**Kick-off: gantry scanning table**

We build inspection equipment to order, one customer at a time. Several customers now check machined and moulded parts by hand gauge and want a whole surface compared with CAD beside the production line. We will offer a gantry scanning table: a laser line profiler that scans a fixtured part from above, on a cabinet that holds its electrics and computer. Expect 20 a year. It is a premium product, judged on its measurements and on how soon we can service it.

**What it must do**
- Scan at least 500 x 500 mm, on parts up to 45 mm tall and 25 kg, fixtured with M6 screws.
- Carry 3 kg of measuring equipment and return at 300 mm/s.
- Join neighbouring passes within 0.05 mm.

**Where it stands**
- Work surface 750 to 950 mm above the floor.
- Floor space 1.5 x 1.5 m with the screen folded in, at any position of the axes.
- Under 200 kg. Two people must be able to move it, park it firmly and, if they wish, bolt it down with M10.
- One shift a day near machine tools, so dust must stay off the guides. The electrical enclosure is IP20.

**Supply and interfaces**
- 230 V single phase through a C14 inlet, 600 W at most.
- The operator's 18-inch touch screen has a VESA 100 mount.

**Safety**
- Customers load parts from the front and want no enclosure round the gantry. Pushing force must stay under the 150 N of IEC 61010-1, and moving gaps must leave a finger 25 mm (ISO 13854).
- An emergency stop must remove drive power and laser but leave the computer running.

**Making it**

We have machining, sheet-metal, welding and assembly shops. Suppliers cover castings, extrusions, mouldings, printing, turned parts, springs, coatings, circuit boards and standard motion parts.

The designer's answer:

## What the brief turns into

The part may weigh 25 kg, but the head only 3 kg. I plan for 2 m/s² and 300 mm/s. The hard target is 0.05 mm between passes, so stretch, yaw and twist decide the layout. With no enclosure, force and end gaps set the drive limits and the actuator lengths.

## Moving the head, not the part

| Choice | Taken | Rejected | Why it loses |
|---|---|---|---|
| What moves along Y | Gantry, about 16 kg | Table with the part | 25 kg plus a 500 x 500 x 19 aluminium table (13 kg) is 38 kg, and fixtures must resist its acceleration |
| Drive | Ball screw | Steel-cord belt | At 70 N over 0.7 m, a belt of 500 kN per unit strain stretches 0.10 mm; the screw 0.003 mm |
| Y drives | One each side | One side only | 0.01 mm of play across guide blocks 90 mm apart becomes 0.09 mm at the far side, 814 mm away |
| Bed | 19 mm aluminium | 50 mm granite | 0.9 x 0.85 x 0.05 m x 2,900 kg/m³ = 111 kg, which takes the machine past 200 kg |

## One actuator, used three times

X and both Y axes share one design; they differ in length, foot threads and buffer spacers. An extruded body, 72 x 39 mm, holds two size 9 rails and a 12 mm screw of 10 mm lead. Length follows from travel, a 140 mm carriage and the end gaps:

- X: 560 + 140 + 2 x 25 = 750 mm.
- Y: 600 + 140 + 2 x 55 = 850 mm.

One rail lies against a milled shoulder. The other has 0.3 mm of side room and is tightened after the carriage has drawn it parallel. Angular contact bearings fix the screw at the motor; the far bearing slides 1 mm each way.

**Speed.** 300 mm/s is 1,800 rpm. The longest free screw length is 707 mm. With a 10 mm root and pinned ends it whirls near 2,400 rpm; the usual limit, 80% of that, is 1,920 rpm.

**Force.** A 100 W servo at 0.32 N m gives 2π x 0.9 x 0.32 / 0.010 = 181 N.

| Axis | Effective mass, estimated with screws and rotors | Force at 2 m/s² | Drive limit |
|---|---|---|---|
| Y | 33 kg | 33 N per screw | 70 N per screw |
| X | 12 kg | 24 N | 100 N |

With drag, 2 m/s² takes up to about 55 N per screw; the rest is margin. The two Y screws together push 140 N, under 150 N. With X pushing too, the head can press diagonally with √(140² + 100²) = 172 N, so these limits must come down. Level axes need no brakes.

**Guides.** The laser is 140 mm ahead of the X screw. A 3 kg load there makes 29 N x 0.14 m = 4.1 N m. Across rails 41 mm apart that is 100 N, or 50 N per block, small against its dynamic rating of about 2,500 N.

**Dust.** A 0.1 mm stainless strip closes each body. It lies on magnetic strips and rises over two acetal rollers in the carriage.

## Keeping the bridge from twisting

The X body is open on top, so it is weak in torsion. The cable chain needs a beam anyway. I make that beam a closed 80 x 40 mm box and join it to the X body with three 8 mm ties.

Dowels set the Y bodies parallel and the bridge square. The right adapter has a slot, so the bridge accepts the actual distance between the Y axes.

## Seeing a 45 mm part

The laser looks straight down and the lens looks in at 35°. Their axes cross 47 mm below the head, which is 24 mm above the plate and close to mid-height of the tallest part.

The head is turned 45°. Its line can therefore sweep along either axis with the same swath, 0.71 of the line's width.

## A stiff top on a rolling cabinet

The frame is welded 30 x 30 x 3 mm tube. Sixteen M6 screws hold the plate on a 644 mm square. With 250 N in the middle and simply supported edges, the plate sags 0.0116 x 250 x 644² / 4.4 x 10⁷ = 0.027 mm. At 10 mm thick it would sag 0.19 mm.

The fixture holes are blind because the plate is also the roof over mains equipment. Four braked castors rated at 100 kg carry the machine on the move. With one off the floor, two opposite corners can take (153 + 25) / 2 = 89 kg each.

Parked, it stands on four M16 feet, for an uneven floor would leave one wheel light. They reach 8 mm below the wheels and are locked by a nut. They are screwed down until the wheels just turn free, so that these still catch a hard push from the side.

## Processes for twenty machines

| Pieces | Material | Process and its demand |
|---|---|---|
| Frame and door tubes | S235 | Sawn, drilled, welded; rivet nuts go in after coating |
| Gussets, door stop, arm plate, anchor tabs | S235 | Flat laser cuts |
| Skins, floor, side box, chain tray | DC01, 2 mm | Laser cut, bent where needed, powder coated |
| Backplate | Galvanised DX51D, 2 mm | Laser cut, left bright for earthing |
| Fixture plate | 6061-T6 | Routed from precision plate, reamed for dowels |
| Actuator bodies, chain beam | 6063-T6 | Extruded and sawn; seats and feet milled, holes drilled |
| End blocks, carriages, adapters, clamps, ties, riser, head | 6061-T6 | Milled, with bearing seats and dowel holes sharing set-ups |
| Chain post | 6061-T6 | Sawn bar |
| Hood, chain bracket | 5052-H32 | Laser cut and bent |
| Bearing and strip retainers | Stainless 304 | Laser cut |
| Carriage caps | PA12 | Powder printed; 120 a year do not justify a mould |
| Strip rollers | Acetal | Turned |
| Diffusers | Acrylic | Laser cut |
| Interface board | FR4 | Etched and populated |

The actuators use 49 m of extrusion a year, so one run can cover several years.

**Bought:** rails, screws, bearings, couplings, motors, drives, seals, chains, optics, castors, levelling feet, hinges, latch, screen and arm, computer and switchgear.

## Power, signals and moving cables

Three drives at 100 W, a 90 W computer and 2.4 A at 24 V add up to about 450 W. The force limits hold the motors to 240 N x 0.3 m/s / 0.9 = 80 W at their shafts, so the 300 W counted for them covers losses too. The stop button acts through a safety relay on safe torque off, the contactor and the laser enable. The computer is fed ahead of the contactor.

Moving cables are at most 6 mm thick. The chains bend them at 48 mm (8 diameters) on X and 63 mm (10.5) on Y. The control, side and rear panels, floor, door and gantry have their own earth leads. The corner posts, which carry only 24 V, and the sill leave no room for one, though a loose mains lead could make them live. A serrated washer under one M6 screw of each therefore bonds it to the earthed frame; the washer's seat and the rivet nut's hole are kept free of paint. The door's lead ends on its tube frame, to which the painted skin is only screwed; one of the skin's screws needs such a washer too.

## Assembly and access

1. Weld and coat the frame; set rivet nuts, castors, feet, tabs and floor.
2. Fit the computer; wire the backplate on a bench and slide it in from the side.
3. Fit front, door, right panel and side box, then the rear and left panels.
4. Build the actuators; dowel the Y pair to the plate and bolt the plate down.
5. Fit adapters, X actuator, head, chain beam, cables and screen.
6. Test earths and stop circuit, set force limits, then calibrate on a reference piece.

For service, the left side panel unscrews; the right one comes off only after the side box. Five nipples on each carriage feed the nut and four guide blocks.

## Check against the brief

- **Scan area:** met, 560 x 600 mm, all over the plate.
- **Part height:** clearance met; the lowest gantry parts pass 53 mm above the plate. Measuring over the full 45 mm is to be tested.
- **25 kg part, M6 fixtures:** met, with six M6 holes.
- **3 kg head, 300 mm/s:** met by calculation.
- **0.05 mm between passes:** to be tested. There are no adjusters; remaining errors are calibrated out.
- **Work height:** met, 845 mm on its wheels and at most 853 mm on its feet.
- **Floor space:** met, about 1.4 x 1.3 m with the gantry fully back, the head fully left, where the X chain's loop sticks out, and the screen folded in.
- **Mass:** 153 kg estimated; to be weighed.
- **Moving, parking, M10 fixing:** castors, brakes, four screw-down feet and two tabs are provided; handling to be tested.
- **Dust:** strips provided; to be tested.
- **IP20:** to be tested.
- **230 V, C14, 600 W:** met by the load sum.
- **VESA 100:** met, four M4 screws on a 100 mm square; the screen's 3.6 kg hangs on an arm rated at 8 kg.
- **150 N:** missed on impact and on a diagonal push, steady push along one axis to be tested. Limits of 60 N per Y screw and 80 N on X would bring the diagonal 172 N down to √(120² + 80²) = 144 N. Along Y the drive settings allow 140 N, a thin margin. They do not absorb the moving energy, ½ x 33 x 0.3² = 1.5 J; the 10 N left would need 1.5 / 10 = 0.15 m. Pressure-sensitive edges on gantry and head must make the drives brake, with more give than the stop takes.
- **25 mm finger gaps:** missed at the ends of X and where parts pass each other. Within the travel, actuator ends keep 25 mm on X and 55 mm on Y, but home switches and buffers lie 9 mm past it, which leaves 25 - 9 = 16 mm on X. The head passes the X body at about 17 mm and a clamp at about 19 mm, its plug passes over the motor hood at about 14 mm, and the adapters run 53 - 39 = 14 mm above the Y bodies. Nothing guards a hand between gantry and part either, and the tallest part leaves only 53 - 45 = 8 mm. Bridge and head must be redrawn to leave 25 mm at all these gaps with the pressure-sensitive edges fitted; what that costs in twist, scan area and measuring height is to be worked out.
- **Emergency stop:** provided as asked; to be tested.
- **Service and one-shift duty:** not shown; the exchange of a motor, a drive and the head must be timed, and the life of screws, guides, strips and moving cables worked out.
- **Cost:** not costed.

The lower force limits, the pressure-sensitive edges, the redrawn bridge and head and the door skin's earthing washer are not yet in the model that follows; they must be made and tested before its release.

design.py (build123d, millimetres) builds the pieces and their assembly, and ends with product, the parts list, where each made piece names the folder of its shop programs. Part 1 of 4:

FILE: design.py
"""Gantry scanning table: a laser line profiler on an X-Y gantry of three ball screw actuators, over a fixture plate on a castered cabinet."""
from collections import defaultdict, namedtuple
from functools import cache
from math import atan2, cos, degrees, dist, hypot, pi, radians, sin, tan

from build123d import *


# Cabinet
TUBE, TUBE_WALL, TUBE_R = 30, 3, 5  # welded frame
SKIN, SEAM = 2, 1
CORNER = 322  # middle of the frame's tubes
FACE, INSIDE = CORNER + TUBE / 2, CORNER - TUBE / 2
CAB_BOTTOM, CAB_TOP = 112, 826
LOW_RAIL, TOP_RAIL, CAB_MIDDLE = CAB_BOTTOM + TUBE / 2, CAB_TOP - TUBE / 2, (CAB_BOTTOM + CAB_TOP) / 2
RAIL_END = 331  # stops short of the posts' bends
JAMB = 269
OPENING = JAMB - TUBE / 2
BAR_Z = 751  # bar over the door
BEARER_X, FLOOR_SCREW = 150, 250
RIVET_NUT_D, RIVET_NUT_HEAD, RIVET_NUT_L, RIVET_NUT_THREAD = 9, 11.6, 13, 7.5  # countersunk M6, as set
CLINCH = {3: (4.2, 6.3, 1.5), 4: (5.4, 7.9, 2), 5: (6.4, 8.7, 2)}  # self-clinching nuts: hole, body, height
GUSSET, GUSSET_T = 65, 12
CASTOR_AT, WHEEL_D, WHEEL_W, TRAIL, PEDAL = 295, 75, 26, 28, 78
CASTORS = [(CASTOR_AT, -CASTOR_AT, -50), (-CASTOR_AT, -CASTOR_AT, -60), (CASTOR_AT, CASTOR_AT, -40), (-CASTOR_AT, CASTOR_AT, -50)]
FEET_IN, FEET_UP, FEET_L, FEET_STUD, FEET_NUT = 20, 10, 128, 100, 8  # screw-down feet, drawn raised for rolling
FEET_LOCK = CAB_BOTTOM - FEET_UP  # the locknut's upper face, over the pad
FEET_X, FEET_Y = BEARER_X + TUBE / 2 + FEET_IN, INSIDE - FEET_IN  # in the corners between floor bearers and rails
FEET = [(-FEET_X, FEET_Y, 0), (FEET_X, FEET_Y, 90), (FEET_X, -FEET_Y, 180), (-FEET_X, -FEET_Y, 270)]
TAB_X, TAB_W, TAB_T, TAB_OUT, TAB_HOLE, TAB_SCREW = 210, 62, 4, 60, 47, 15
TOP_SCREW, BAR_SCREW, MID_SCREW, PANEL_SCREW = 807, 754, 428, 238
POST_RETURN, POST_R = 15, 5
LIGHT_X, LIGHT_Z, LIGHT_W, LIGHT_L, DIFFUSER_T, TAPE_T = 296, 467, 16, 606, 3, 0.6
SILL_TOP, DOOR_BOTTOM, DOOR_TOP, PANEL_BOTTOM, DOOR_HALF = 145, 147, 733, 735, 252
DOOR_TUBE, DOOR_TUBE_R = 20, 4
STILE_X, DOOR_RAILS = 237, (162, 716)
HINGE_X, HINGE_OUT, HINGE_Z, LEAF_H, HINGE_H, HINGE_R = -263, 12, (204, 672), 54, 86, 3
HINGE_SCREWS, LEAF_SCREWS = [(-267, -35), (-267, 35)], [(-STILE_X, -15), (-STILE_X, 15)]  # from behind
LATCH_AT, LATCH_CUT, LATCH_THROW, LATCH_PLAY = (184, 526), (84, 76), 14, 0.8
LATCH_BITE = 9  # behind the jamb; the bolt's ramp meets the post's edge first, so a push shuts the door
STOP_SCREWS, STOP_T = [(JAMB, 450), (JAMB, 480)], 4  # door stop
CONTROL_Z, SWITCH_X, BUTTON_X, USB_X = 781, -212, -138, (174, 209)
NOTCH_X, NOTCH_DEEP = (114, 232), 7  # in the rail above the controls and the bar below them, for contact blocks and nuts
SWITCH_BLOCK, STOP_BLOCK, BLOCK_AT, BLOCK_DEEP, BARREL_L = (36, 36), (30, 42), 14, 52, 22  # behind the panel's face
SIDE_LOW_SCREWS, SIDE_TOP_SCREWS, UPRIGHT_SCREWS, SIDE_FRONT_SCREW = (-295, 0, 295), (-250, 0, 250), (319, 619), 318
REAR_RAIL_SCREWS, REAR_UPRIGHT_SCREWS = (-300, 0, 300), (339, 599)
FAN_AT, FAN_PITCH, INLET_AT, INLET_SCREW, NETWORK_AT = (150, 215), 105, (-150, 200), 20, (-60, 200)  # rear panel
BUSH_D, BUSH_X, BUSH_Z = 32, 250, 745
ENTRY_HOLES = {"motor": (2, -7, 6), "encoder": (2, 7, 5), "switches": (-8, 0, 2.5)}  # x, z and diameter of each cable in a rear entry
BOX_Y, BOX_OUT, BOX_TOP, BOX_LOW, BOX_SLOPE = (-320, -50), 174, 822, 680, 17
BOX_SCREW_Y, BOX_LOW_SCREW, BOX_BUSH = (-298, -72), 665, (-220, BUSH_Z)
ARM_Y, ARM_FOOT, ARM_SCREWS = -295, (689, 816), (696, 803)
ARM_PLATE_Y, ARM_PLATE_T = (-314, -244), 6  # inside the side box

# Fixture plate
PLATE_W, PLATE_Y, PLATE_T = 900, (-350, 500), 19
BED = CAB_TOP + PLATE_T
PLATE_ROW = (-CORNER, -150, 0, 150, CORNER)
PLATE_SCREWS = [(x, y) for x in PLATE_ROW for y in PLATE_ROW if CORNER in (abs(x), abs(y))]
FIXTURE_HOLES = [(150, 0), (-150, 0), (0, 150), (0, -150), (285, 292), (-285, 292)]
FIXTURE_SINK, FIXTURE_DEEP = 4, 13  # blind, for the plate is the roof over the mains gear

# Actuator: x along it toward the motor, y across, z up from its foot
HALF, BODY_H, BLOCK_H, CARRIAGE_H, EDGE = 36, 39, 45, 53, 2.5
FINGER = 25  # ISO 13854: the room that is left where carriages and gantry close on the actuators' ends
X_BODY, X_TRAVEL = 750, 560  # each travel lies about its body's middle
Y_BODY, Y_TRAVEL = 850, 600  # the laser stays over the plate
SLOTS, SLOT_W, SLOT_DEEP, SLOT_LIP = (7.5, 16), 4, 3.2, 1.6
FLOOR, LEDGE, TROUGH, MOUTH, LIP = 6, 15, 15.5, 25.5, 36  # inside of the body
MAGNET_W, MAGNET_T, STRIP_W, STRIP_T, STRIP_UP, STRIP_END = 3.5, 1.2, 56, 0.1, 45, 16
RAIL_Y, RAIL_W, RAIL_H, RAIL_PITCH, GUIDE_H, GUIDE_X = 20.5, 9, 6.5, 20, 10, 45  # size 9 profile rails
RAIL_SHORT, RAIL_SEAT = 7, 3  # how far a rail ends before the body, and the height of its screws' seats
DATUM_Y, DATUM_H, RAIL_FLOAT = RAIL_Y + RAIL_W / 2, 1.5, 0.3  # the rail at -y lies against a milled shoulder; the other has room to follow the carriage
GUIDE_W, RIB_H = 20, 2  # the guide blocks lie against a rib under the carriage
FOOT_SCREWS, FOOT_DOWEL, FOOT_DOWEL_D, FOOT_DOWEL_OUT, FOOT_SLOT = (-340, -100, 100, 340), 340, 6, 6.5, 9  # one dowel stands in a hole, the other in a slot
SCREW_Z, SCREW_D, LEAD, NUT, NUT_L = 21, 12, 10, 28, 44  # ball screw
BEARING_D, BEARING_W, JOURNAL, SHAFT_D = 22, 6, 10, 8  # 6900 and 7900 bearings
SHIM_T, SPACER_L, LOCKNUT_L, COUPLING_AT = 0.3, 3, 8, 24  # behind the fixed bearings
LOCKNUT_AT = 2 * BEARING_W + SPACER_L
FLOAT = 1  # each way, for the far bearing: the body's sawn length and its warming
CIRCLIP_GROOVE, CIRCLIP_T, TAIL = 9.6, 1, 3  # DIN 471 for a shaft of 10, and the shaft's end behind the far bearing
CIRCLIP_PLAY, CIRCLIP_LUG, CIRCLIP_HOLE = 0.1, 3.3, 1.5  # DIN 471: play in the groove, height of the lugs, holes for the pliers
LIFT = 0.5  # the end blocks stand clear of what the body rests on
IDLER_L, COVER_L, DRIVE_L, COVER_GAP, COVER_CHAMFER = 27, 32, 58, 0.3, 0.8
IDLER_RELIEF, DRIVE_RELIEF = (18, BEARING_W + 6), (19.5, LOCKNUT_AT)  # diameter and depth behind the bearings; the circlip's lugs turn in the idler's
COVER_SCREWS, IDLER_SCREWS = [(-21, 11.5), (21, 11.5)], [(-21, 3.5), (0, 3.5), (21, 3.5)]
DRIVE_SCREWS, END_DOWELS = [*COVER_SCREWS, (-26, 4.7), (26, 4.7)], [(-27.5, 11.5), (27.5, 11.5)]
RETAINER_SCREWS, RETAINER_T = [(8, -19), (8, 19)], 2
RUN_ON = 14  # the strip runs on so far over the drive block before it is clamped
BEARING_SCREWS, BEARING_RETAINER_T = [(-14.5, SCREW_Z), (14.5, SCREW_Z)], 3
BUFFERS, BUFFER_D, BUFFER_L = [(-22.5, 29), (22.5, 29)], 14, 20  # they have 16 of stroke before a cap touches, and take full speed and peak thrust in 5
BUFFER_SPACER = 30  # under those of Y, so that every buffer is met with the magnet opposite its switch
KEY_HOLE = (COUPLING_AT + 4.5, -HALF, SCREW_Z + 8.5)
MOTOR_W, MOTOR_PILOT, MOTOR_CIRCLE, MOTOR_FLANGE, MOTOR_L, MOTOR_PLUGS = 40, 30, 46, 6, 85, (50, 74)  # 40 mm servo flange
MOTOR_SCREWS = [(MOTOR_CIRCLE / 2 * cos(radians(a)), SCREW_Z + MOTOR_CIRCLE / 2 * sin(radians(a))) for a in range(45, 360, 90)]
CARRIAGE_END, CAP_L, SPLIT, CHANNEL = 48, 22, 44.5, 28.5
FOOT_END, FOOT_TOP, WING, NUT_SEAT, NUT_SIDE = 66, 32.3, 40, 39, 20  # lower carriage; its foot runs on under the strip and the caps
ROLLER_X, ROLLER_D, ROLLER_L, ROLLER_CHAMFER, ROLLER_GAP, AXLE_D, AXLE_L = 43, 7, 30, 0.5, 0.5, 3, 40
ROLLER_Z, ROLLER_POCKET, DECK = STRIP_UP - ROLLER_D / 2, ROLLER_X - ROLLER_D / 2 - ROLLER_GAP, STRIP_UP - ROLLER_D - ROLLER_GAP
STRIP_RELIEF = 2  # the carriage's ends lie so much lower: the strip comes down from the rollers 1.6 clear of them
ROOF, SLIDE_TAPE_L, SLIDE_TAPE_T = STRIP_UP + 1, 88, 0.25  # between the rollers the strip arches up, and slides on this tape with 1.4 N
GREASE_Z, OIL_HOLE_X = (WING + SPLIT) / 2, 17
GREASE_WAYS = [(0, 10), *[(i * (GUIDE_X - OIL_HOLE_X), j * RAIL_Y) for i in (-1, 1) for j in (-1, 1)]]  # over the oil holes of the nut and the four blocks
GUIDES = [(i * GUIDE_X, j * RAIL_Y) for i in (-1, 1) for j in (-1, 1)]
GUIDE_HOLES, NUT_SCREWS = [(i * 8, j * 7.5) for i in (-1, 1) for j in (-1, 1)], [(i * 15, j * 10) for i in (-1, 1) for j in (-1, 1)]
GUIDE_SCREWS = [(x + i, y + j) for x, y in GUIDES for i, j in GUIDE_HOLES]
TABLE_SCREWS, CAP_SCREWS = [(i * 22, j * 32) for i in (-1, 1) for j in (-1, 1)], [(-31.5, 48.5), (31.5, 48.5)]
RISER_SCREWS, OUTER_SCREWS = ([(i * x, j * 20) for i in (-1, 1) for j in (-1, 1)] for x in (10, 40))
TABLE_DOWELS, WING_DOWELS = [(0, -24), (0, 24)], [(-11, -32), (11, 32)]  # to what the carriage bears, and between its halves
FOOT_SIDE, FLAG_Z, FLAG_D, FLAG_L = 31, 26.5, 5, 10  # the switches' magnet lies along the travel, midway between the steel blocks
SWITCH_PAST = 9  # their middles lie so far beyond the travel; the magnet gives 7 mT along the slot, and trips each within 6 of its middle

# Gantry, where it stands
Y_AT, Y_FRONT, Y_NOW = 407, -314, 126
Y_MIDDLE = Y_FRONT + Y_BODY / 2
X_AT, X_NOW = Y_NOW, 106
ADAPTER_T, ADAPTER_IN, ADAPTER_OUT, ADAPTER_REAR = 12, 93, 138, 188
BAY_HALF, BAY_FRONT, BAY_R = HALF + FINGER, 98, 6  # each adapter is open at the rear, where it passes the drive block
ADAPTER_ARM, ADAPTER_ARM_FRONT = 56, 60  # beside that bay, under the chain beam
ADAPTER_Z = BED + CARRIAGE_H
X_FOOT = ADAPTER_Z + ADAPTER_T
ADAPTER_SCREWS = [(y, x) for x, y in OUTER_SCREWS]
CLAMP_X, CLAMP_L, CLAMP_W, CLAMP_H, CLAMP_SCREW = 343, 54, 12, 9, 16
CLAMP_HEEL, CLAMP_RELIEF = 2.5, 0.5  # it stands on its heel and its toe only
BEAM_Y, BEAM_W, BEAM_H, BEAM_L, BEAM_WALL = 216, 80, 46, 880, 3
BEAM_LEDGE, BEAM_FLANGE, BEAM_SCREWS = (50, 12, 15), (17, 4), (300, 318, 336)
BEAM_FOOT, BEAM_FLANGE_END = 6, Y_AT - BAY_HALF  # it stands on two ribs, and the rear one ends short of the drive blocks
BEAM_SCREW_Y = BEAM_Y + BEAM_W + 9
TIES, TIE_W, TIE_T, TIE_Y, TIE_SCREW, TIE_SINK = (-160, 0, 160), 80, 8, (124, 313), 20, 3  # they join the open X body to the closed beam, against twist
TIE_HOLES = [x + k * TIE_SCREW for x in TIES for k in (-1, 1)]
HOOD_X, HOOD_D, HOOD_TOP, HOOD_SCREWS = 392, 92, 970, (460, 520)
HOOD_BACK = 64  # its rear flange; the motor's cables come in beside it
PITCH, LINK_H, CHAIN_W, END_L = 38, 28, 44, 40
CHAIN_SCREWS, END_T = [(-28, -10), (-28, 10)], 4  # from the end pin; their heads lie flush in the end brackets' floors, under the cables
X_CHAIN = dict(r=48, reach=397, links=17)
Y_CHAIN = dict(r=63, reach=170, links=15)
CHAIN_POST = (30, 20)  # under its moving end
X_CHAIN_AT, Y_CHAIN_AT = (70, 192), (483, 305)  # the pins at their moving ends; the X chain lies midway between the beam and the carriage's nipples
TRAY_X, TRAY_Y, TRAY_H, TRAY_SCREW_X, TRAY_SCREWS = (433, 514), (-320, 640), 12, 440, (-270, -80, 100, 280, 460)

# Head and its mount
RISER_W, RISER_D, RISER_H, RISER_WALL, RISER_FLOOR, RISER_CAP, RISER_SPIGOT, RISER_CHAMFER = 48, 70, 86, 5, 44, 8, 13, 0.8
ARM_BOLTS, BRACKET_SCREWS, CAP_SCREW = (20, 33), [(-10, 28), (10, 28)], (6, 79)
HEAD_CABLE_D, CLIP_D, CLIP_W, CLIP_T, CLIP_DROP = 6, 10, 9, 0.8, 11  # the clip under the cap's screw carries the head's cable loop
ARM_DOWELS, ARM_GRIP = [(k * 18, sum(ARM_BOLTS) / 2) for k in (-1, 1)], 30
ARM_SPARES = [(52, -6), (52, -18)]  # spare threads in the arm's side, shut by screws
TABLE_Z = X_FOOT + CARRIAGE_H
HEAD_AT, HEAD_TURN = (132, -40, 1004), 45
HEAD_L, HEAD_H, HEAD_W, HEAD_COVER, HEAD_FLOOR, HEAD_CHAMFER, HEAD_GROOVE = 118, 88, 45, 3, 9, 1, 1
NOTCH, VIEW_ANGLE, LASER_X, OPTICS_Y = (37, -60), 35, 14, 22
LASER_D, LENS_D, SENSOR_BACK, SENSOR_TILT = 12, 20, 42, 22  # the laser's plane, the lens's and the sensor's meet in one line, so all depths are in focus
LASER_L, LENS_L, OPTIC_AT, LASER_FLAT = 40, 20, 3, 1  # each stands against a shoulder and is held by a set screw, the laser on its flat
WINDOW_T, WINDOW_SEAT, WINDOW_RIM, OPTIC_RIM = 2, 2.5, 1, 2
HEAD_BORES, HEAD_BORE_SINK, HEAD_PLUG = [(81, -80), (74, -6)], 4, (22, -13)
HEAD_SCREWS, MOUNT_SCREWS = [(9, 20), (46, 10), (46, 32)], [(94, 40), (94, 76), (146, 74)]
HEAD_DOWELS, MOUNT_DOWELS = [(18, 8), (62, 30)], [(-38, 58), (14, 96)]
CHIP_AT, CHIP_W, PAD_T = (43.5, -26.5), 15, 0.5  # the processor lies on the housing's floor, on a gap pad
HEAD_COVER_SCREWS, PROCESSOR_SCREWS = [(5.5, -5.5), (112, -5.5), (108, -54), (5, -81), (42, -50)], [(29, -34), (58, -20)]
ARM_T, MOUNT_T, BRACKET_T = 28, 5, 4

# Monitor and its arm
MONITOR_AT, MONITOR_TURN, MONITOR_LEAN = (647, -475, 1024), -25, 5
MONITOR_W, MONITOR_H, MONITOR_T, BEZEL, BEZEL_T = 410, 294, 42, 19, 14
SHOULDER_OUT, SHOULDER_Z, ARM_D, ARM_REACH, ELBOW_Z, WRIST_Z, WRIST_BACK = 37, 749, 30, 190, 930, 958, 75
ARM_RANGES = {"shoulder": (-10, 50), "elbow": (0, 90), "monitor": (-20, 70), "tilt": (0, 25)}  # in any mix of them the monitor stays 25 clear of the gantry's path
PEG_AT, PEG_D = 11, 4  # each joint's limiter: a peg in a curved groove

# Electrics
BACKPLATE_Z, DIN_X, DIN_L, DIN_Z, DIN_SCREWS = (290, 700), -95, 380, (375, 605), (-170, 0, 170)
DUCT_Z, DUCT_W, DUCT_L, DUCT_SCREWS, GRID, TIERS = 485, 60, 540, (-240, 0, 240), 12, (22, 38)  # its slots and all terminals lie on one grid
DIN_DEVICES = {  # rail, first place on the grid, places, height, depth
    "Power supply": (1, -22, 5, 125, 114), "Circuit breaker": (1, -15, 3, 86, 72), "Contactor": (1, -11, 4, 72, 78), "Safety relay": (1, -6, 3, 99, 112),
    "Motion controller": (1, -1, 8, 92, 76), "Terminal strip": (0, -21, 10, 70, 66), "Network switch": (0, -7, 3, 110, 84), "Head controller": (0, 0, 5, 110, 120)}
DRIVES_X, DRIVE_Z, DRIVE_EAR, DRIVE_D = (150, 205, 260), 608, 81, 142
DRIVE_PLUGS = {"mains": 60, "motor": 30, "command": 0, "torque off": -30, "encoder": -60}
BOARD_AT, BOARD_W, BOARD_H, BOARD_T, STANDOFF = (204, 375), 120, 80, 1.6, 8
BOARD_SOCKETS = {"24 V": (-36, 24), "Y left": (-12, 24), "Y right": (0, 24), "X": (12, 24), "controller": (36, 24), "left light": (12, -24), "right light": (30, -24), "fan": (-24, -24)}
BOARD_HOLES = [(i * 55, j * 35) for i in (-1, 0, 1) for j in (-1, 1)]
EARTH_AT, DOOR_EARTH_Z, PLATE_EARTH, PANEL_EARTH_X, GANTRY_EARTH = (-290, 340), 320, (-270, 200), -95, (525, 180)
FRAME_EARTH, REAR_EARTH, SIDE_EARTH, FLOOR_EARTH = (-CORNER, 230), (20, 240), (200, 280), (-252, 215)
BOX_EARTH, TRAY_EARTH, DRIVE_EARTH = (-150, 742), (458, -150), (14, -66, 130)
STUD_FLANGE, WASHER_T, LUG_L = 0.8, 0.8, 15
COMPUTER_AT, COMPUTER_PORTS, PORT_Z = (-60, -60), (-90, -30, 10, 50, 90), 20
COMPUTER_SCREWS = [(i * 130, j * 70) for i in (-1, 1) for j in (-1, 1)]

# Features
PX, NX, PY, NY, UP, DOWN = (1, 0, 0), (-1, 0, 0), (0, 1, 0), (0, -1, 0), (0, 0, 1), (0, 0, -1)
CUT = Mode.SUBTRACT
THREAD_PITCH = {3: 0.5, 4: 0.7, 5: 0.8, 6: 1, 12: 1.75, 16: 2}
CLEAR, DOWEL_PLAY, DOWEL_TIGHT = {3: 3.4, 4: 4.5, 5: 5.5, 6: 6.6}, 0.05, 0.02
PIN_PLAY = 0.02  # on the dowels that set the measuring geometry
Bore = namedtuple("Bore", "kind at way d pitch depth drill drill_depth blind head head_depth")


def block(x0, x1, y0, y1, z0, z1, mode=Mode.ADD):
    with Locations(((x0 + x1) / 2, (y0 + y1) / 2, (z0 + z1) / 2)):
        Box(abs(x1 - x0), abs(y1 - y0), abs(z1 - z0), mode=mode)


def rods(points, way, d, length, mode=Mode.ADD):
    with Locations(*[Plane(at, z_dir=way) for at in points]):
        Cylinder(d / 2, length, align=(Align.CENTER, Align.CENTER, Align.MIN), mode=mode)


def rod(at, way, d, length, mode=Mode.ADD):
    rods([at], way, d, length, mode)


def outline(points, plane=Plane.XY):
    """A face inside these corners, whichever way they run."""
    turn = sum(a[0] * b[1] - b[0] * a[1] for a, b in zip(points, [*points[1:], points[0]]))
    return plane * Face(Wire.make_polygon(points if turn > 0 else points[::-1]))


def both_sides(half):
    return [*half, *[(-a, b) for a, b in half[::-1]]]


def turned(profile):
    """A solid of revolution about z through (radius, z) corners."""
    return Solid.revolve(outline(profile, Plane.XZ), 360, Axis.Z)


def bore(p, kind, points, way, d, depth, blind=False, head=0, head_depth=0, pitch=0, past=None):
    """Cuts holes and notes them in the piece's hole table. Tapped and reamed ones are drilled under size first, and deeper (by `past`) if blind."""
    pitch = (pitch or THREAD_PITCH[d]) if kind == "tap" else 0
    drill = round(20 * (d - 0.2)) / 20 if kind == "ream" else round(d - pitch, 1)
    deep = depth + blind * (past if past is not None else 1 if kind == "ream" else 3 * pitch)
    mouth = [(head / 2, 0), (d / 2 if kind == "sink" else head / 2, head_depth)] if head else []
    end = [(drill / 2, depth), (drill / 2, deep), (0, deep + 0.3 * drill)] if blind else [(0, depth)]
    cutter = turned(list(dict.fromkeys([(0, 0), *mouth, (d / 2, head_depth), (d / 2, depth), *end])))
    if not hasattr(p, "holes"):
        p.holes, p.blank = [], p.part
    p.holes += [Bore(kind, tuple(Vector(at)), tuple(Vector(way)), d, pitch, depth, drill, deep, blind, head, head_depth) for at in points]
    add([Plane(at, z_dir=way) * cutter for at in points], mode=CUT)


def drilled(p, points, way, d, depth, blind=False):
    bore(p, "drill", points, way, d, depth, blind)


def tapped(p, points, way, size, depth, blind=False):
    bore(p, "tap", points, way, size, depth, blind)


def reamed(p, points, way, d, depth, blind=False):
    bore(p, "ream", points, way, d, depth, blind)


def counterbored(p, points, way, size, depth, head_depth):
    bore(p, "drill", points, way, CLEAR[size], depth, head={3: 6, 4: 8, 5: 10, 6: 11}[size], head_depth=head_depth)


def countersunk(p, points, way, size, depth):
    head = round(2.24 * size + 0.1, 1)
    bore(p, "sink", points, way, CLEAR[size], depth, head=head, head_depth=(head - CLEAR[size]) / 2)


def dowel_slot(at, z, turn):
    """Takes an actuator's second dowel: it fits across, and is free along."""
    with BuildSketch(Plane.XY.offset(z)) as slot:
        with Locations(at):
            SlotOverall(FOOT_SLOT, FOOT_DOWEL_D + PIN_PLAY, rotation=turn)
    extrude(slot.sketch, -FOOT_DOWEL_OUT - 1, mode=CUT)


def dowel_hole(p, at, z):
    bore(p, "ream", [(*at, z)], DOWN, FOOT_DOWEL_D + PIN_PLAY, FOOT_DOWEL_OUT + 1, blind=True, past=0.5)


def fold(at, along, out, width, corners, t=SKIN, r=SKIN, angle=90, inward=UP):
    """A bend that starts at `at` on a sheet's inner face, and the flange behind it: corners are (along the bend, away from it).
    Gives the flange's inner face as its origin, its way out and its way inward."""
    at, along, out, inward = map(Vector, (at, along, out, inward))
    hinge = Axis(at + inward * r, out.cross(inward))
    add(Solid.revolve(Face(Wire.make_polygon([at, at + along * width, at + along * width - inward * t, at - inward * t])), angle, hinge))
    c, s = cos(radians(angle)), sin(radians(angle))
    out, inward = out * c + inward * s, inward * c - out * s
    root = hinge.position - inward * r
    add(Solid.extrude(Face(Wire.make_polygon([root + along * a + out * b for a, b in corners])), -inward * t))
    return root, out, inward


def leg(width, length):
    return [(0, 0), (width, 0), (width, length), (0, length)]


def finished(p):
    """The piece with its hole table, and with its shape before the holes."""
    part = p.part
    part.holes, part.blank = getattr(p, "holes", []), getattr(p, "blank", None)
    return part


def level(points, z):
    return [(x, y, z) for x, y in points]


def across(points, x):
    return [(x, y, z) for y, z in points]


def shifted(points, by):
    return [(x + by[0], y + by[1]) for x, y in points]


# The frame. Tubes lie along x about their middle
def tube(length, width=TUBE, r=TUBE_R):
    with BuildSketch(Plane.YZ) as section:
        RectangleRounded(TUBE, width, r)
        RectangleRounded(TUBE - 2 * TUBE_WALL, width - 2 * TUBE_WALL, r - TUBE_WALL, mode=CUT)
    extrude(section.sketch, length / 2, both=True)


def up_from(middle, heights):
    return [z - middle for z in heights]


FRONT_SCREWS = (-JAMB, -PANEL_SCREW, 0, PANEL_SCREW, JAMB)
UPRIGHT_L, DOOR_MIDDLE = CAB_TOP - CAB_BOTTOM - 2 * TUBE, sum(DOOR_RAILS) / 2
STILE_L, STILE_HOLES = DOOR_RAILS[1] - DOOR_RAILS[0] + DOOR_TUBE, up_from(DOOR_MIDDLE, (*DOOR_RAILS, MID_SCREW))
SIDE_HOLES, REAR_HOLES, JAMB_HOLE = (up_from(CAB_MIDDLE, row) for row in (UPRIGHT_SCREWS, REAR_UPRIGHT_SCREWS, [MID_SCREW]))
UNDER_TOP, BEHIND_POST = TOP_SCREW - TOP_RAIL, CORNER - SIDE_FRONT_SCREW
RIVET_NUTS = {  # rows of them in each tube: places along it, the way they go in, and how far they lie off the middle of that wall
    "Top front rail": [(PLATE_ROW, DOWN, 0), (FRONT_SCREWS, PY, UNDER_TOP)],
    "Top rear rail": [(PLATE_ROW, DOWN, 0), (REAR_RAIL_SCREWS, PY, UNDER_TOP)],
    "Top side rail": [(PLATE_ROW[1:-1], DOWN, 0), (SIDE_TOP_SCREWS, PY, UNDER_TOP)],
    "Bottom front rail": [(FRONT_SCREWS, PY, 0), ([i * TAB_X + j * TAB_SCREW for i in (-1, 1) for j in (-1, 1)], UP, 0)],
    "Bottom rear rail": [(REAR_RAIL_SCREWS, PY, 0)],
    "Bottom side rail": [(SIDE_LOW_SCREWS, PY, 0)],
    "Floor bearer": [((-FLOOR_SCREW, FLOOR_SCREW), DOWN, 0)],
    "Left upright": [(SIDE_HOLES[1:], DOWN, BEHIND_POST)],
    "Right upright": [(SIDE_HOLES[1:], UP, BEHIND_POST)],
    "Rear upright": [(SIDE_HOLES, DOWN, 0), (REAR_HOLES, PY, 0), (REAR_HOLES, NY, 0)],
    "Hinge jamb": [(JAMB_HOLE, PY, 0)],
    "Latch jamb": [(JAMB_HOLE, PY, 0), (up_from(CAB_MIDDLE, [z for _, z in STOP_SCREWS]), NY, 0)],
    "Panel bar": [(FRONT_SCREWS[1:-1], PY, BAR_SCREW - BAR_Z)],
    "Hinge stile": [(STILE_HOLES, PY, 0)],
    "Latch stile": [(STILE_HOLES, PY, 0)],
    "Door rail": [([0], PY, 0)]}


def nut_rows(name):
    for xs, way, off in RIVET_NUTS[name]:
        side = Vector(0, off, 0) if way in (UP, DOWN) else Vector(0, 0, off)
        yield [Vector(x, 0, 0) - Vector(way) * TUBE / 2 + side for x in xs], way


def nut_holes(p, name):
    for points, way in nut_rows(name):
        bore(p, "sink", points, way, RIVET_NUT_D, TUBE_WALL, head=RIVET_NUT_HEAD, head_depth=(RIVET_NUT_HEAD - RIVET_NUT_D) / 2)


def inner_screw_holes(p, points, size):
    """Screw holes in the outer wall, and holes behind them that pass head and key."""
    drilled(p, [(x, TUBE / 2, z) for x, z in points], NY, 2 * size, TUBE_WALL)
    drilled(p, [(x, -TUBE / 2, z) for x, z in points], PY, CLEAR[size], TUBE_WALL)


def control_notches(side):
    for k in (-1, 1):
        block(k * NOTCH_X[0], k * NOTCH_X[1], -TUBE, TUBE, side * (TUBE / 2 - NOTCH_DEEP), side * TUBE, CUT)


@cache
def make_top_front_rail():
    with BuildPart() as p:
        tube(2 * RAIL_END)
        control_notches(-1)
        nut_holes(p, "Top front rail")
    return finished(p)


@cache
def make_top_rear_rail():
    with BuildPart() as p:
        tube(2 * RAIL_END)
        nut_holes(p, "Top rear rail")
    return finished(p)


@cache
def make_top_side_rail():
    with BuildPart() as p:
        tube(2 * INSIDE)
        nut_holes(p, "Top side rail")
        inner_screw_holes(p, [(y, 0) for y in BOX_SCREW_Y], 5)
    return finished(p)


@cache
def make_bottom_front_rail():
    with BuildPart() as p:
        tube(2 * RAIL_END)
        nut_holes(p, "Bottom front rail")
    return finished(p)


@cache
def make_bottom_rear_rail():
    with BuildPart() as p:
        tube(2 * RAIL_END)
        nut_holes(p, "Bottom rear rail")
    return finished(p)


@cache
def make_bottom_side_rail():
    with BuildPart() as p:
        tube(2 * INSIDE)
        nut_holes(p, "Bottom side rail")
    return finished(p)


@cache
def make_floor_bearer():
    with BuildPart() as p:
        tube(2 * INSIDE)
        nut_holes(p, "Floor bearer")
    return finished(p)


@cache
def make_left_upright():
    with BuildPart() as p:
        tube(UPRIGHT_L)
        nut_holes(p, "Left upright")
    return finished(p)


@cache
def make_right_upright():
    with BuildPart() as p:
        tube(UPRIGHT_L)
        nut_holes(p, "Right upright")
    return finished(p)


@cache
def make_rear_upright():
    with BuildPart() as p:
        tube(UPRIGHT_L)
        nut_holes(p, "Rear upright")
    return finished(p)


@cache
def make_hinge_jamb():
    with BuildPart() as p:
        tube(UPRIGHT_L)
        nut_holes(p, "Hinge jamb")
        inner_screw_holes(p, [(z + up - CAB_MIDDLE, -JAMB - x) for z in HINGE_Z for x, up in HINGE_SCREWS], 4)
    return finished(p)


@cache
def make_latch_jamb():
    with BuildPart() as p:
        tube(UPRIGHT_L)
        nut_holes(p, "Latch jamb")
    return finished(p)


@cache
def make_panel_bar():
    with BuildPart() as p:
        tube(2 * OPENING)
        control_notches(1)
        nut_holes(p, "Panel bar")
    return finished(p)


@cache
def make_hinge_stile():
    with BuildPart() as p:
        tube(STILE_L, DOOR_TUBE, DOOR_TUBE_R)
        nut_holes(p, "Hinge stile")
        inner_screw_holes(p, [(z + up - DOOR_MIDDLE, 0) for z in HINGE_Z for _, up in LEAF_SCREWS], 4)
    return finished(p)


@cache
def make_latch_stile():
    with BuildPart() as p:
        tube(STILE_L, DOOR_TUBE, DOOR_TUBE_R)
        nut_holes(p, "Latch stile")
    return finished(p)


@cache
def make_door_rail():
    with BuildPart() as p:
        tube(2 * STILE_X - DOOR_TUBE, DOOR_TUBE, DOOR_TUBE_R)
        nut_holes(p, "Door rail")
    return finished(p)


def gusset(p, side, size):
    """Its thread is at the origin, `side` away from both tubes."""
    small = 20
    extrude(outline([(side, side), (side - GUSSET, side), (side - GUSSET, side - small), (side - small, side - GUSSET), (side, side - GUSSET)]), GUSSET_T)
    tapped(p, [(0, 0, GUSSET_T)], DOWN, size, GUSSET_T)


@cache
def make_castor_gusset():
    with BuildPart() as p:
        gusset(p, INSIDE - CASTOR_AT, 12)
    return finished(p)


@cache
def make_foot_gusset():
    with BuildPart() as p:
        gusset(p, FEET_IN, 16)
    return finished(p)


@cache
def make_anchor_tab():
    with BuildPart() as p:
        with BuildSketch():
            with Locations((0, (13 - TAB_OUT) / 2)):
                RectangleRounded(TAB_W, TAB_OUT + 13, 7)
            with Locations((0, -TAB_HOLE)):
                Circle(5.5, mode=CUT)
            with Locations((-TAB_SCREW, 0), (TAB_SCREW, 0)):
                Circle(CLEAR[6] / 2, mode=CUT)
        extrude(amount=TAB_T)
    return finished(p)


# The skins. Each is drawn as seen from outside: x from the cabinet's middle, y the height over the floor
def panel(x0, x1, y0, y1, screws=(), t=SKIN, r=1):
    with BuildSketch() as flat:
        with Locations(((x0 + x1) / 2, (y0 + y1) / 2)):
            RectangleRounded(x1 - x0, y1 - y0, r)
        if screws:
            with Locations(*screws):
                Circle(3.5, mode=CUT)
    extrude(flat.sketch, t)


def cut_holes(points, d, t=SKIN):
    rods(level(points, 0), UP, d, t, CUT)


def clinch_holes(p, points, size):
    drilled(p, level(points, SKIN), DOWN, CLINCH[size][0], SKIN)


SKIN_TOP, PANEL_HALF = CAB_TOP - SEAM, OPENING - SEAM
POST_SCREWS = [(JAMB, z) for z in (LOW_RAIL, MID_SCREW, TOP_SCREW)]
CONTROL_SCREWS = [(x, z) for x in FRONT_SCREWS[1:-1] for z in (BAR_SCREW, TOP_SCREW)]
SILL_SCREWS = [(x, LOW_RAIL) for x in FRONT_SCREWS[1:-1]]
DOOR_SCREWS = [(x, z) for x in (-STILE_X, 0, STILE_X) for z in (*DOOR_RAILS, MID_SCREW) if x or z != MID_SCREW]
SIDE_SCREWS = [(x, LOW_RAIL) for x in SIDE_LOW_SCREWS] + [(x, TOP_SCREW) for x in SIDE_TOP_SCREWS] + [(-SIDE_FRONT_SCREW, UPRIGHT_SCREWS[1])] + [(CORNER, z) for z in UPRIGHT_SCREWS]
BOX_SCREWS = [(y, z) for z in (BOX_LOW_SCREW, TOP_RAIL) for y in BOX_SCREW_Y]
BACKPLATE_SCREWS = [(x, z) for x in (-CORNER, CORNER) for z in REAR_UPRIGHT_SCREWS]
REAR_SCREWS = [(x, z) for x in REAR_RAIL_SCREWS for z in (LOW_RAIL, TOP_SCREW)] + BACKPLATE_SCREWS
SIDE_FRONT, SIDE_REAR = FACE + SKIN - POST_RETURN - 0.5, FACE - TUBE_R
MOTOR_BUSHES = [(-BUSH_X, BUSH_Z), (BUSH_X, BUSH_Z)]
FAN_SCREWS = [(i * FAN_PITCH / 2, j * FAN_PITCH / 2) for i in (-1, 1) for j in (-1, 1)]
INLET_SCREWS = [(0, -INLET_SCREW), (0, INLET_SCREW)]
FLOOR_SCREWS = [(i * BEARER_X, j * FLOOR_SCREW) for i in (-1, 1) for j in (-1, 1)]


def mirrored(points, side=-1):
    return [(side * x, y) for x, y in points]


def post(side):
    height, bend = SKIN_TOP - CAB_BOTTOM, FACE - POST_R
    block(side * OPENING, side * bend, CAB_BOTTOM, SKIN_TOP, 0, SKIN)
    fold((side * bend, CAB_BOTTOM, 0), PY, (side, 0, 0), height, leg(height, POST_RETURN - POST_R - SKIN), r=POST_R, inward=DOWN)
    with BuildSketch() as light:
        with Locations((side * LIGHT_X, LIGHT_Z)):
            SlotOverall(LIGHT_L, LIGHT_W, rotation=90)
    extrude(light.sketch, SKIN, mode=CUT)
    cut_holes(mirrored(POST_SCREWS, side), 7)


@cache
def make_left_post():
    with BuildPart() as p:
        post(-1)
        cut_holes([at for z in HINGE_Z for at in shifted(HINGE_SCREWS, (0, z))], 5)
    return finished(p)


@cache
def make_right_post():
    with BuildPart() as p:
        post(1)
    return finished(p)


@cache
def make_diffuser():
    with BuildPart() as p:
        panel(-10, 10, -LIGHT_L / 2 - 12, LIGHT_L / 2 + 12, t=DIFFUSER_T, r=2)
    return finished(p)


@cache
def make_control_panel():
    with BuildPart() as p:
        panel(-PANEL_HALF, PANEL_HALF, PANEL_BOTTOM, SKIN_TOP, CONTROL_SCREWS)
        cut_holes([(SWITCH_X, CONTROL_Z), (BUTTON_X, CONTROL_Z)], 22.3)  # IEC 60947-5-1 mounting holes
        cut_holes([(x, CONTROL_Z) for x in USB_X], 24.3)
    return finished(p)


@cache
def make_sill():
    with BuildPart() as p:
        panel(-PANEL_HALF, PANEL_HALF, CAB_BOTTOM, SILL_TOP, SILL_SCREWS)
    return finished(p)


@cache
def make_door_skin():
    with BuildPart() as p:
        panel(-DOOR_HALF, DOOR_HALF, DOOR_BOTTOM, DOOR_TOP, DOOR_SCREWS)
        with BuildSketch():
            with Locations(LATCH_AT):
                RectangleRounded(*LATCH_CUT, 3)
        extrude(amount=SKIN, mode=CUT)
        cut_holes([at for z in HINGE_Z for at in shifted(LEAF_SCREWS, (0, z))], 5)
    return finished(p)


@cache
def make_door_stop():
    with BuildPart() as p:
        panel(STILE_X - 5, JAMB + 12, STOP_SCREWS[0][1] - 12, STOP_SCREWS[1][1] + 12, STOP_SCREWS, STOP_T, 4)
    return finished(p)


@cache
def make_right_panel():
    with BuildPart() as p:
        panel(-SIDE_FRONT, SIDE_REAR, CAB_BOTTOM, SKIN_TOP, SIDE_SCREWS + BOX_SCREWS)
        cut_holes([BOX_BUSH], BUSH_D)
    return finished(p)


@cache
def make_left_panel():
    with BuildPart() as p:
        panel(-SIDE_REAR, SIDE_FRONT, CAB_BOTTOM, SKIN_TOP, mirrored(SIDE_SCREWS))
    return finished(p)


@cache
def make_rear_panel():
    with BuildPart() as p:
        panel(-FACE + 3, FACE - 3, CAB_BOTTOM, SKIN_TOP, REAR_SCREWS)
        with BuildSketch():
            with Locations((0, BUSH_Z)):
                with GridLocations(16, 1, 20, 1):
                    SlotOverall(70, 6, rotation=90)
            with Locations(INLET_AT):
                RectangleRounded(21, 29, 2)  # IEC 60320 C14 inlet
        extrude(amount=SKIN, mode=CUT)
        cut_holes([FAN_AT], 114)
        cut_holes(shifted(FAN_SCREWS, FAN_AT), CLEAR[4])
        cut_holes([NETWORK_AT], 24.3)
        cut_holes(MOTOR_BUSHES, BUSH_D)
        clinch_holes(p, shifted(INLET_SCREWS, INLET_AT), 3)
    return finished(p)


@cache
def make_floor():
    with BuildPart() as p:
        panel(-INSIDE + 2, INSIDE - 2, -INSIDE + 2, INSIDE - 2, FLOOR_SCREWS, r=3)
        clinch_holes(p, shifted(COMPUTER_SCREWS, COMPUTER_AT), 4)
    return finished(p)


DIN_HOLES = [(DIN_X + x, z) for x in DIN_SCREWS for z in DIN_Z]
DUCT_HOLES = [(x, DUCT_Z) for x in DUCT_SCREWS]
DRIVE_HOLES = [(x, DRIVE_Z + k * DRIVE_EAR) for x in DRIVES_X for k in (-1, 1)]


@cache
def make_backplate():
    with BuildPart() as p:
        panel(-FACE + 3, FACE - 3, *BACKPLATE_Z, BACKPLATE_SCREWS, r=3)
        clinch_holes(p, DIN_HOLES + DUCT_HOLES + DRIVE_HOLES, 4)
        clinch_holes(p, shifted(BOARD_HOLES, BOARD_AT), 3)
    return finished(p)


@cache
def make_interface_board():
    with BuildPart() as p:
        with BuildSketch():
            Rectangle(BOARD_W, BOARD_H)
            with Locations(*BOARD_HOLES):
                Circle(1.6, mode=CUT)
        extrude(amount=BOARD_T)
    return finished(p)


@cache
def make_side_box():
    """z = 0 is the side panel's outer face."""
    (front, rear), bend, inner = BOX_Y, 2 * SKIN, BOX_OUT - SKIN
    cheek, height = BOX_OUT - 2 * bend, BOX_TOP - BOX_LOW
    drop = (cheek + bend) * tan(radians(BOX_SLOPE))
    with BuildPart() as p:
        block(front + bend, rear - bend, BOX_LOW, BOX_TOP, inner, BOX_OUT)
        for x, out in ((front + bend, NX), (rear - bend, PX)):
            root, down, inward = fold((x, BOX_TOP, inner), NY, out, height, [(0, 0), (height, 0), (height + drop, cheek), (0, cheek)], inward=DOWN)
            fold(root + down * cheek, NY, down, height + drop, leg(height + drop, 30), inward=inward)
        width = rear - front - 2 * bend - 4
        block(front + bend + 2, rear - bend - 2, BOX_LOW - 1, BOX_LOW, inner, BOX_OUT)
        fold((front + bend + 2, BOX_LOW - 1, inner), PX, NY, width, leg(width, cheek), angle=90 - BOX_SLOPE, inward=DOWN)  # underside
        cut_holes(BOX_SCREWS, CLINCH[5][0])
        rods([(ARM_Y, z, inner) for z in ARM_SCREWS], UP, CLEAR[6], SKIN, CUT)
    return finished(p)


@cache
def make_arm_plate():
    with BuildPart() as p:
        panel(*ARM_PLATE_Y, ARM_FOOT[0] - 5, ARM_FOOT[1], t=ARM_PLATE_T, r=4)
        tapped(p, [(ARM_Y, z, ARM_PLATE_T) for z in ARM_SCREWS], DOWN, 6, ARM_PLATE_T)
    return finished(p)


@cache
def chain_pins(r, reach, links):
    """Pins from the moving end at the origin: out along x, down round the loop and back."""
    def path(s):
        turn = min(max(s - reach, 0) / r, pi)
        return min(s, reach) + r * sin(turn) - max(s - reach - pi * r, 0), r * cos(turn) - r

    pins, s = [(0, 0)], 0
    while len(pins) <= links:
        s += 0.05
        if dist(path(s), pins[-1]) >= PITCH:
            pins.append(path(s))
    return pins


def chain_screws(chain, end):
    """Screw places at the moving (0) or fixed (-1) end, along and across the chain."""
    return shifted(CHAIN_SCREWS, (chain_pins(**chain)[end][0], 0))


def y_chain_screws(end):
    return [(Y_CHAIN_AT[0] - b, Y_CHAIN_AT[1] + a) for a, b in chain_screws(Y_CHAIN, end)]


def x_chain_screws(end):
    return [(X_CHAIN_AT[0] - a, X_CHAIN_AT[1] - b) for a, b in chain_screws(X_CHAIN, end)]


@cache
def make_chain_tray():
    """z = 0 is the plate's underside."""
    (left, right), (front, rear), bend = TRAY_X, TRAY_Y, 2 * SKIN
    lip, long, high = PLATE_W / 2 + 1, rear - front - bend - 1, TRAY_H - bend
    with BuildPart() as p:
        extrude(outline([(left, front + 2 * bend), (lip, front + 2 * bend), (lip, front + bend), (right - bend - 1, front + bend), (right - bend - 1, front + bend + 1),
                         (right - bend, front + bend + 1), (right - bend, rear), (left + 12, rear), (left, rear - 12)]), -SKIN)
        fold((right - bend, front + bend + 1, 0), PY, PX, long, [(0, 0), (long, 0), (long, 3), (long - 5, high), (0, high)])
        fold((lip, front + bend, 0), PX, NY, right - bend - 1 - lip, leg(right - bend - 1 - lip, high))
        rods([(TRAY_SCREW_X, y, 0) for y in TRAY_SCREWS] + level(y_chain_screws(-1), 0), DOWN, CLEAR[4], SKIN, CUT)
        rod((Y_CHAIN_AT[0], BOX_BUSH[0], 0), DOWN, BUSH_D, SKIN, CUT)
    return finished(p)


FOOT_HOLES = [(i * Y_AT + j * RAIL_Y, Y_MIDDLE + s) for i in (-1, 1) for j in (-1, 1) for s in FOOT_SCREWS]


@cache
def make_fixture_plate():
    with BuildPart() as p:
        panel(-PLATE_W / 2, PLATE_W / 2, *PLATE_Y, t=PLATE_T, r=4)
        for k in (-1, 1):  # the dowels set the Y actuators parallel
            dowel_slot((k * Y_AT, Y_MIDDLE + FOOT_DOWEL), PLATE_T, 90)
        for k in (-1, 1):
            dowel_hole(p, (k * Y_AT, Y_MIDDLE - FOOT_DOWEL), PLATE_T)
        counterbored(p, level(PLATE_SCREWS, PLATE_T), DOWN, 6, PLATE_T, 7)
        bore(p, "tap", level(FIXTURE_HOLES, PLATE_T), DOWN, 6, FIXTURE_DEEP, blind=True, head=11, head_depth=FIXTURE_SINK)
        drilled(p, level(FOOT_HOLES, PLATE_T), DOWN, CLEAR[5], PLATE_T)
        tapped(p, level([(TRAY_SCREW_X, y) for y in TRAY_SCREWS] + [PLATE_EARTH], 0), UP, 4, 10, blind=True)
    return finished(p)


# The actuators
def body_section(stock=0):
    """Corners of the extrusion; `stock` stands on the foot, the rail seats and their shoulders until they are milled."""
    half = SLOT_W / 2
    slot = [(0, -half), (-SLOT_DEEP, -half), (-SLOT_DEEP, half + 0.8), (-SLOT_LIP, half + 0.8), (-SLOT_LIP, half), (0, half)]
    slots = [at for z in SLOTS for at in shifted(slot, (HALF, z))]
    lip = [(HALF, BODY_H - EDGE), (HALF - EDGE, BODY_H), (MOUTH + MAGNET_W, BODY_H), (MOUTH + MAGNET_W, BODY_H - MAGNET_T), (MOUTH, BODY_H - MAGNET_T), (MOUTH, LIP)]
    seat = [(31, LEDGE + DATUM_H), (DATUM_Y - stock, LEDGE + DATUM_H), (DATUM_Y - stock, LEDGE + stock), (TROUGH, LEDGE + stock)]
    return both_sides([(HALF, -stock), *slots, *lip, (32.5, LIP), (32.5, 21.5), (31, 20), *seat, (TROUGH, FLOOR)])


def rail_holes(body, pitch):
    count = int((body / 2 - RAIL_SHORT - 5) // pitch)
    return [k * pitch for k in range(-count, count + 1)]


def actuator_body(p, length):
    extrude(outline(body_section(), Plane.YZ), length / 2, both=True)
    block(-length / 2, length / 2, RAIL_Y, DATUM_Y + RAIL_FLOAT, LEDGE, LEDGE + DATUM_H, CUT)
    tapped(p, [(x, y, LEDGE) for x in rail_holes(length, 2 * RAIL_PITCH) for y in (-RAIL_Y, RAIL_Y)], DOWN, 3, 8, blind=True)
    reamed(p, [(k * FOOT_DOWEL, 0, FLOOR) for k in (-1, 1)], DOWN, FOOT_DOWEL_D - DOWEL_TIGHT, FLOOR)
    for x, way, screws in ((-length / 2, PX, COVER_SCREWS + IDLER_SCREWS), (length / 2, NX, DRIVE_SCREWS)):
        tapped(p, across(screws, x), way, 3, 9, blind=True)
        bore(p, "ream", across(END_DOWELS, x), way, 3 - DOWEL_TIGHT, 5.5, blind=True, past=0)


@cache
def make_x_body():
    with BuildPart() as p:
        actuator_body(p, X_BODY)
        tapped(p, [(x, RAIL_Y, 0) for x in TIE_HOLES], UP, 5, 8.5, blind=True)
    return finished(p)


@cache
def make_y_body():
    with BuildPart() as p:
        actuator_body(p, Y_BODY)
        tapped(p, [(x, y, 0) for x in FOOT_SCREWS for y in (-RAIL_Y, RAIL_Y)], UP, 5, 8, blind=True)
    return finished(p)

# End blocks: x runs outward from the body's end
def block_section():
    return both_sides([(HALF, LIFT), (HALF, BLOCK_H - EDGE), (HALF - EDGE, BLOCK_H)])


def bearing_seat(depth, relief, relief_depth):
    r, lead = BEARING_D / 2, 0.5
    add(Plane((0, 0, SCREW_Z), z_dir=PX) * turned([(0, 0), (r + lead, 0), (r, lead), (r, depth), (relief / 2, depth), (relief / 2, relief_depth), (0, relief_depth)]), mode=CUT)


def end_block_holes(p, run_on=0):
    reamed(p, across(END_DOWELS, 0), PX, 3 + DOWEL_PLAY, 6, blind=True)
    tapped(p, across(BUFFERS, 0), PX, 4, 7.5, blind=True)
    tapped(p, level(shifted(RETAINER_SCREWS, (run_on, 0)), BODY_H), DOWN, 3, 7, blind=True)


@cache
def make_idler_block():
    with BuildPart() as p:
        block(0, IDLER_L, -31, 31, LIFT, BODY_H)
        bearing_seat(BEARING_W + 2 * FLOAT, *IDLER_RELIEF)
        end_block_holes(p)
        drilled(p, across(COVER_SCREWS + IDLER_SCREWS, 0), PX, CLEAR[3], IDLER_L)
    return finished(p)


@cache
def make_end_cover():
    wall, roof, notch = 3, 2, 7
    with BuildPart() as p:
        extrude(outline(block_section(), Plane.YZ.offset(COVER_GAP)), COVER_L - COVER_GAP)
        chamfer(p.faces().sort_by(Axis.X)[-1].edges(), COVER_CHAMFER)
        with BuildSketch(Plane.YZ):
            with Locations((0, 0)):
                RectangleRounded(2 * (HALF - wall), 2 * (BLOCK_H - roof), 4.5)
        extrude(amount=IDLER_L, mode=CUT)
        with BuildSketch(Plane.YZ):
            with Locations(*[(y, 0) for y, _ in IDLER_SCREWS]):
                SlotCenterToCenter(2 * IDLER_SCREWS[0][1], notch, rotation=90)
        extrude(amount=COVER_L, mode=CUT)
        counterbored(p, across(COVER_SCREWS, COVER_L), NX, 3, COVER_L - IDLER_L, 3.2)
    return finished(p)


@cache
def make_drive_block():
    with BuildPart() as p:
        extrude(outline(block_section(), Plane.YZ), DRIVE_L)
        block(0, RUN_ON + STRIP_END + 1, -HALF, HALF, BODY_H, BLOCK_H, CUT)
        bearing_seat(2 * BEARING_W + SHIM_T, *DRIVE_RELIEF)
        r, deep = MOTOR_PILOT / 2, DRIVE_L - DRIVE_RELIEF[1]
        add(Plane((DRIVE_L, 0, SCREW_Z), z_dir=NX) * turned([(0, 0), (r + 0.5, 0), (r, 0.5), (r, deep), (0, deep)]), mode=CUT)
        end_block_holes(p, RUN_ON)
        tapped(p, across(BEARING_SCREWS, 0), PX, 3, 7, blind=True)
        drilled(p, across(DRIVE_SCREWS, 0), PX, CLEAR[3], IDLER_L)
        counterbored(p, across(DRIVE_SCREWS, DRIVE_L), NX, 3, DRIVE_L - IDLER_L, DRIVE_L - IDLER_L)
        tapped(p, across(MOTOR_SCREWS, DRIVE_L), NX, 4, 7.5, blind=True)
        tapped(p, [KEY_HOLE], PY, 6, 26)  # passes the key to the coupling's clamp screw
    return finished(p)


@cache
def make_bearing_retainer():
    ears = shifted(BEARING_SCREWS, (0, -SCREW_Z))
    with BuildPart() as p:
        with BuildSketch() as flat:
            Circle(13.5)
            with Locations(*ears):
                Circle(4)
            fillet([v for v in flat.vertices() if abs(v.Y) > 0.5], 2)
            Circle(DRIVE_RELIEF[0] / 2, mode=CUT)
            with Locations(*ears):
                Circle(CLEAR[3] / 2, mode=CUT)
        extrude(amount=BEARING_RETAINER_T)
    return finished(p)


@cache
def make_strip_retainer():
    with BuildPart() as p:
        panel(1, STRIP_END - 1, -STRIP_W / 2, STRIP_W / 2, t=RETAINER_T, r=2)
        cut_holes(RETAINER_SCREWS, CLEAR[3], RETAINER_T)
    return finished(p)


NIPPLES = [(x, HALF if y > 0 else -HALF, GREASE_Z) for x, y in GREASE_WAYS]


@cache
def make_lower_carriage():
    foot, neck, tunnel, rib = LEDGE + GUIDE_H, MOUTH - 1, SCREW_D / 2 + 1.5, RAIL_Y - GUIDE_W / 2
    half = [(tunnel, SCREW_Z + tunnel), (tunnel, foot - RIB_H), (rib, foot - RIB_H), (rib, foot), (FOOT_SIDE, foot), (FOOT_SIDE, FOOT_TOP), (neck, FOOT_TOP), (neck, WING),
            (HALF, WING), (HALF, SPLIT)]
    with BuildPart() as p:
        extrude(outline(both_sides(half), Plane.YZ), FOOT_END, both=True)
        for k in (-1, 1):
            block(k * CARRIAGE_END, k * FOOT_END, -HALF, HALF, DECK, SPLIT, CUT)
        with BuildSketch(Plane.XY.offset(SCREW_Z + NUT / 2)):  # seat of the nut
            with Locations((0, NUT_SIDE - HALF)):
                RectangleRounded(NUT_L + 2, 2 * HALF, 5.5)
        extrude(amount=-NUT, mode=CUT)
        block(-FLAG_L, FLAG_L, NUT_SIDE, FOOT_SIDE, foot - RIB_H, foot)  # under the magnet
        with BuildSketch(Plane.XZ.offset(-FOOT_SIDE)):
            with Locations((0, FLAG_Z)):
                SlotCenterToCenter(FLAG_L, FLAG_D + 0.1)
        extrude(amount=FLAG_D, mode=CUT)
        for floor, width in ((SPLIT - STRIP_RELIEF, 2 * CHANNEL), (DECK, ROLLER_L + 2 * ROLLER_GAP)):  # only the rollers bear the strip, and they turn clear of their pockets
            with BuildSketch(Plane.XY.offset(floor)):
                with Locations(*[(k * (ROLLER_POCKET + ROLLER_D), 0) for k in (-1, 1)]):
                    RectangleRounded(2 * ROLLER_D, width, 1.6)
            extrude(amount=SPLIT - floor, mode=CUT)
        with BuildSketch(Plane.XY.offset(ROLLER_Z - AXLE_D / 2)):
            with Locations((-ROLLER_X, 0), (ROLLER_X, 0)):
                SlotCenterToCenter(AXLE_L, AXLE_D + 0.1, rotation=90)
        extrude(amount=ROLLER_D, mode=CUT)
        counterbored(p, level(GUIDE_SCREWS, SPLIT), DOWN, 3, SPLIT - foot, SPLIT - FOOT_TOP)
        counterbored(p, level(NUT_SCREWS, SPLIT), DOWN, 4, SPLIT - SCREW_Z - NUT / 2, SPLIT - NUT_SEAT)
        tapped(p, level(TABLE_SCREWS, SPLIT), DOWN, 3, SPLIT - WING)
        reamed(p, level(WING_DOWELS, SPLIT), DOWN, 3 - DOWEL_TIGHT, SPLIT - WING)
        for (x, y), nipple in zip(GREASE_WAYS, NIPPLES):
            way, seat = NY if y > 0 else PY, foot if x else SCREW_Z + NUT / 2
            bore(p, "tap", [nipple], way, 3, 5, blind=True, past=HALF - abs(y) + 1 - 5)
            drilled(p, [(x, y, seat)], UP, 2, GREASE_Z - seat, blind=True)
    return finished(p)


@cache
def make_upper_carriage():
    with BuildPart() as p:
        block(-CARRIAGE_END, CARRIAGE_END, -HALF, HALF, SPLIT, CARRIAGE_H)
        block(-CARRIAGE_END, CARRIAGE_END, -CHANNEL, CHANNEL, SPLIT, ROOF, CUT)
        counterbored(p, level(TABLE_SCREWS, CARRIAGE_H), DOWN, 3, CARRIAGE_H - SPLIT, 4.5)
        tapped(p, level(RISER_SCREWS + OUTER_SCREWS, CARRIAGE_H), DOWN, 4, CARRIAGE_H - ROOF)
        reamed(p, level(TABLE_DOWELS, CARRIAGE_H), DOWN, 4 - DOWEL_TIGHT, CARRIAGE_H - ROOF)
        reamed(p, level(WING_DOWELS, CARRIAGE_H), DOWN, 3 + PIN_PLAY, CARRIAGE_H - SPLIT)
        for k, way in ((1, NX), (-1, PX)):
            tapped(p, across(CAP_SCREWS, k * CARRIAGE_END), way, 3, 6, blind=True)
    return finished(p)


@cache
def make_carriage_cap():
    """x runs outward from the carriage's end."""
    low, dip = BODY_H + 0.7, 4
    with BuildPart() as p:
        block(0, CAP_L, -HALF, HALF, low, CARRIAGE_H)
        chamfer(p.faces().sort_by(Axis.X)[-1].edges().filter_by(Axis.Z) + p.faces().sort_by(Axis.Z)[-1].edges().filter_by(Axis.X), 0.7)
        loft([outline(both_sides([(18, CARRIAGE_H - deep), (24, CARRIAGE_H + 1)]), Plane.YZ.offset(x)) for x, deep in ((2, -0.5), (CAP_L, dip))], mode=CUT)
        extrude(outline([(0, low), (CAP_L - 3, low), (0, ROOF)], Plane.XZ), CHANNEL, both=True, mode=CUT)  # over the rising strip
        block(CAP_L - 0.8, CAP_L, -9, 9, low + 2, low + 7.5, CUT)
        counterbored(p, across(CAP_SCREWS, CAP_L), NX, 3, CAP_L, CAP_L - 5)
    return finished(p)


@cache
def make_strip_roller():
    with BuildPart() as p:
        Cylinder(ROLLER_D / 2, ROLLER_L, align=(Align.CENTER, Align.CENTER, Align.MIN))
        chamfer(p.edges().filter_by(GeomType.CIRCLE), ROLLER_CHAMFER)
        rod((0, 0, 0), UP, AXLE_D + 0.1, ROLLER_L, CUT)
    return finished(p)


# The gantry. Adapters have their origin on the middle of a Y carriage
CLAMP_Y = HALF + CLAMP_W / 2
ADAPTER_DOWELS = [(y, x) for x, y in TABLE_DOWELS]
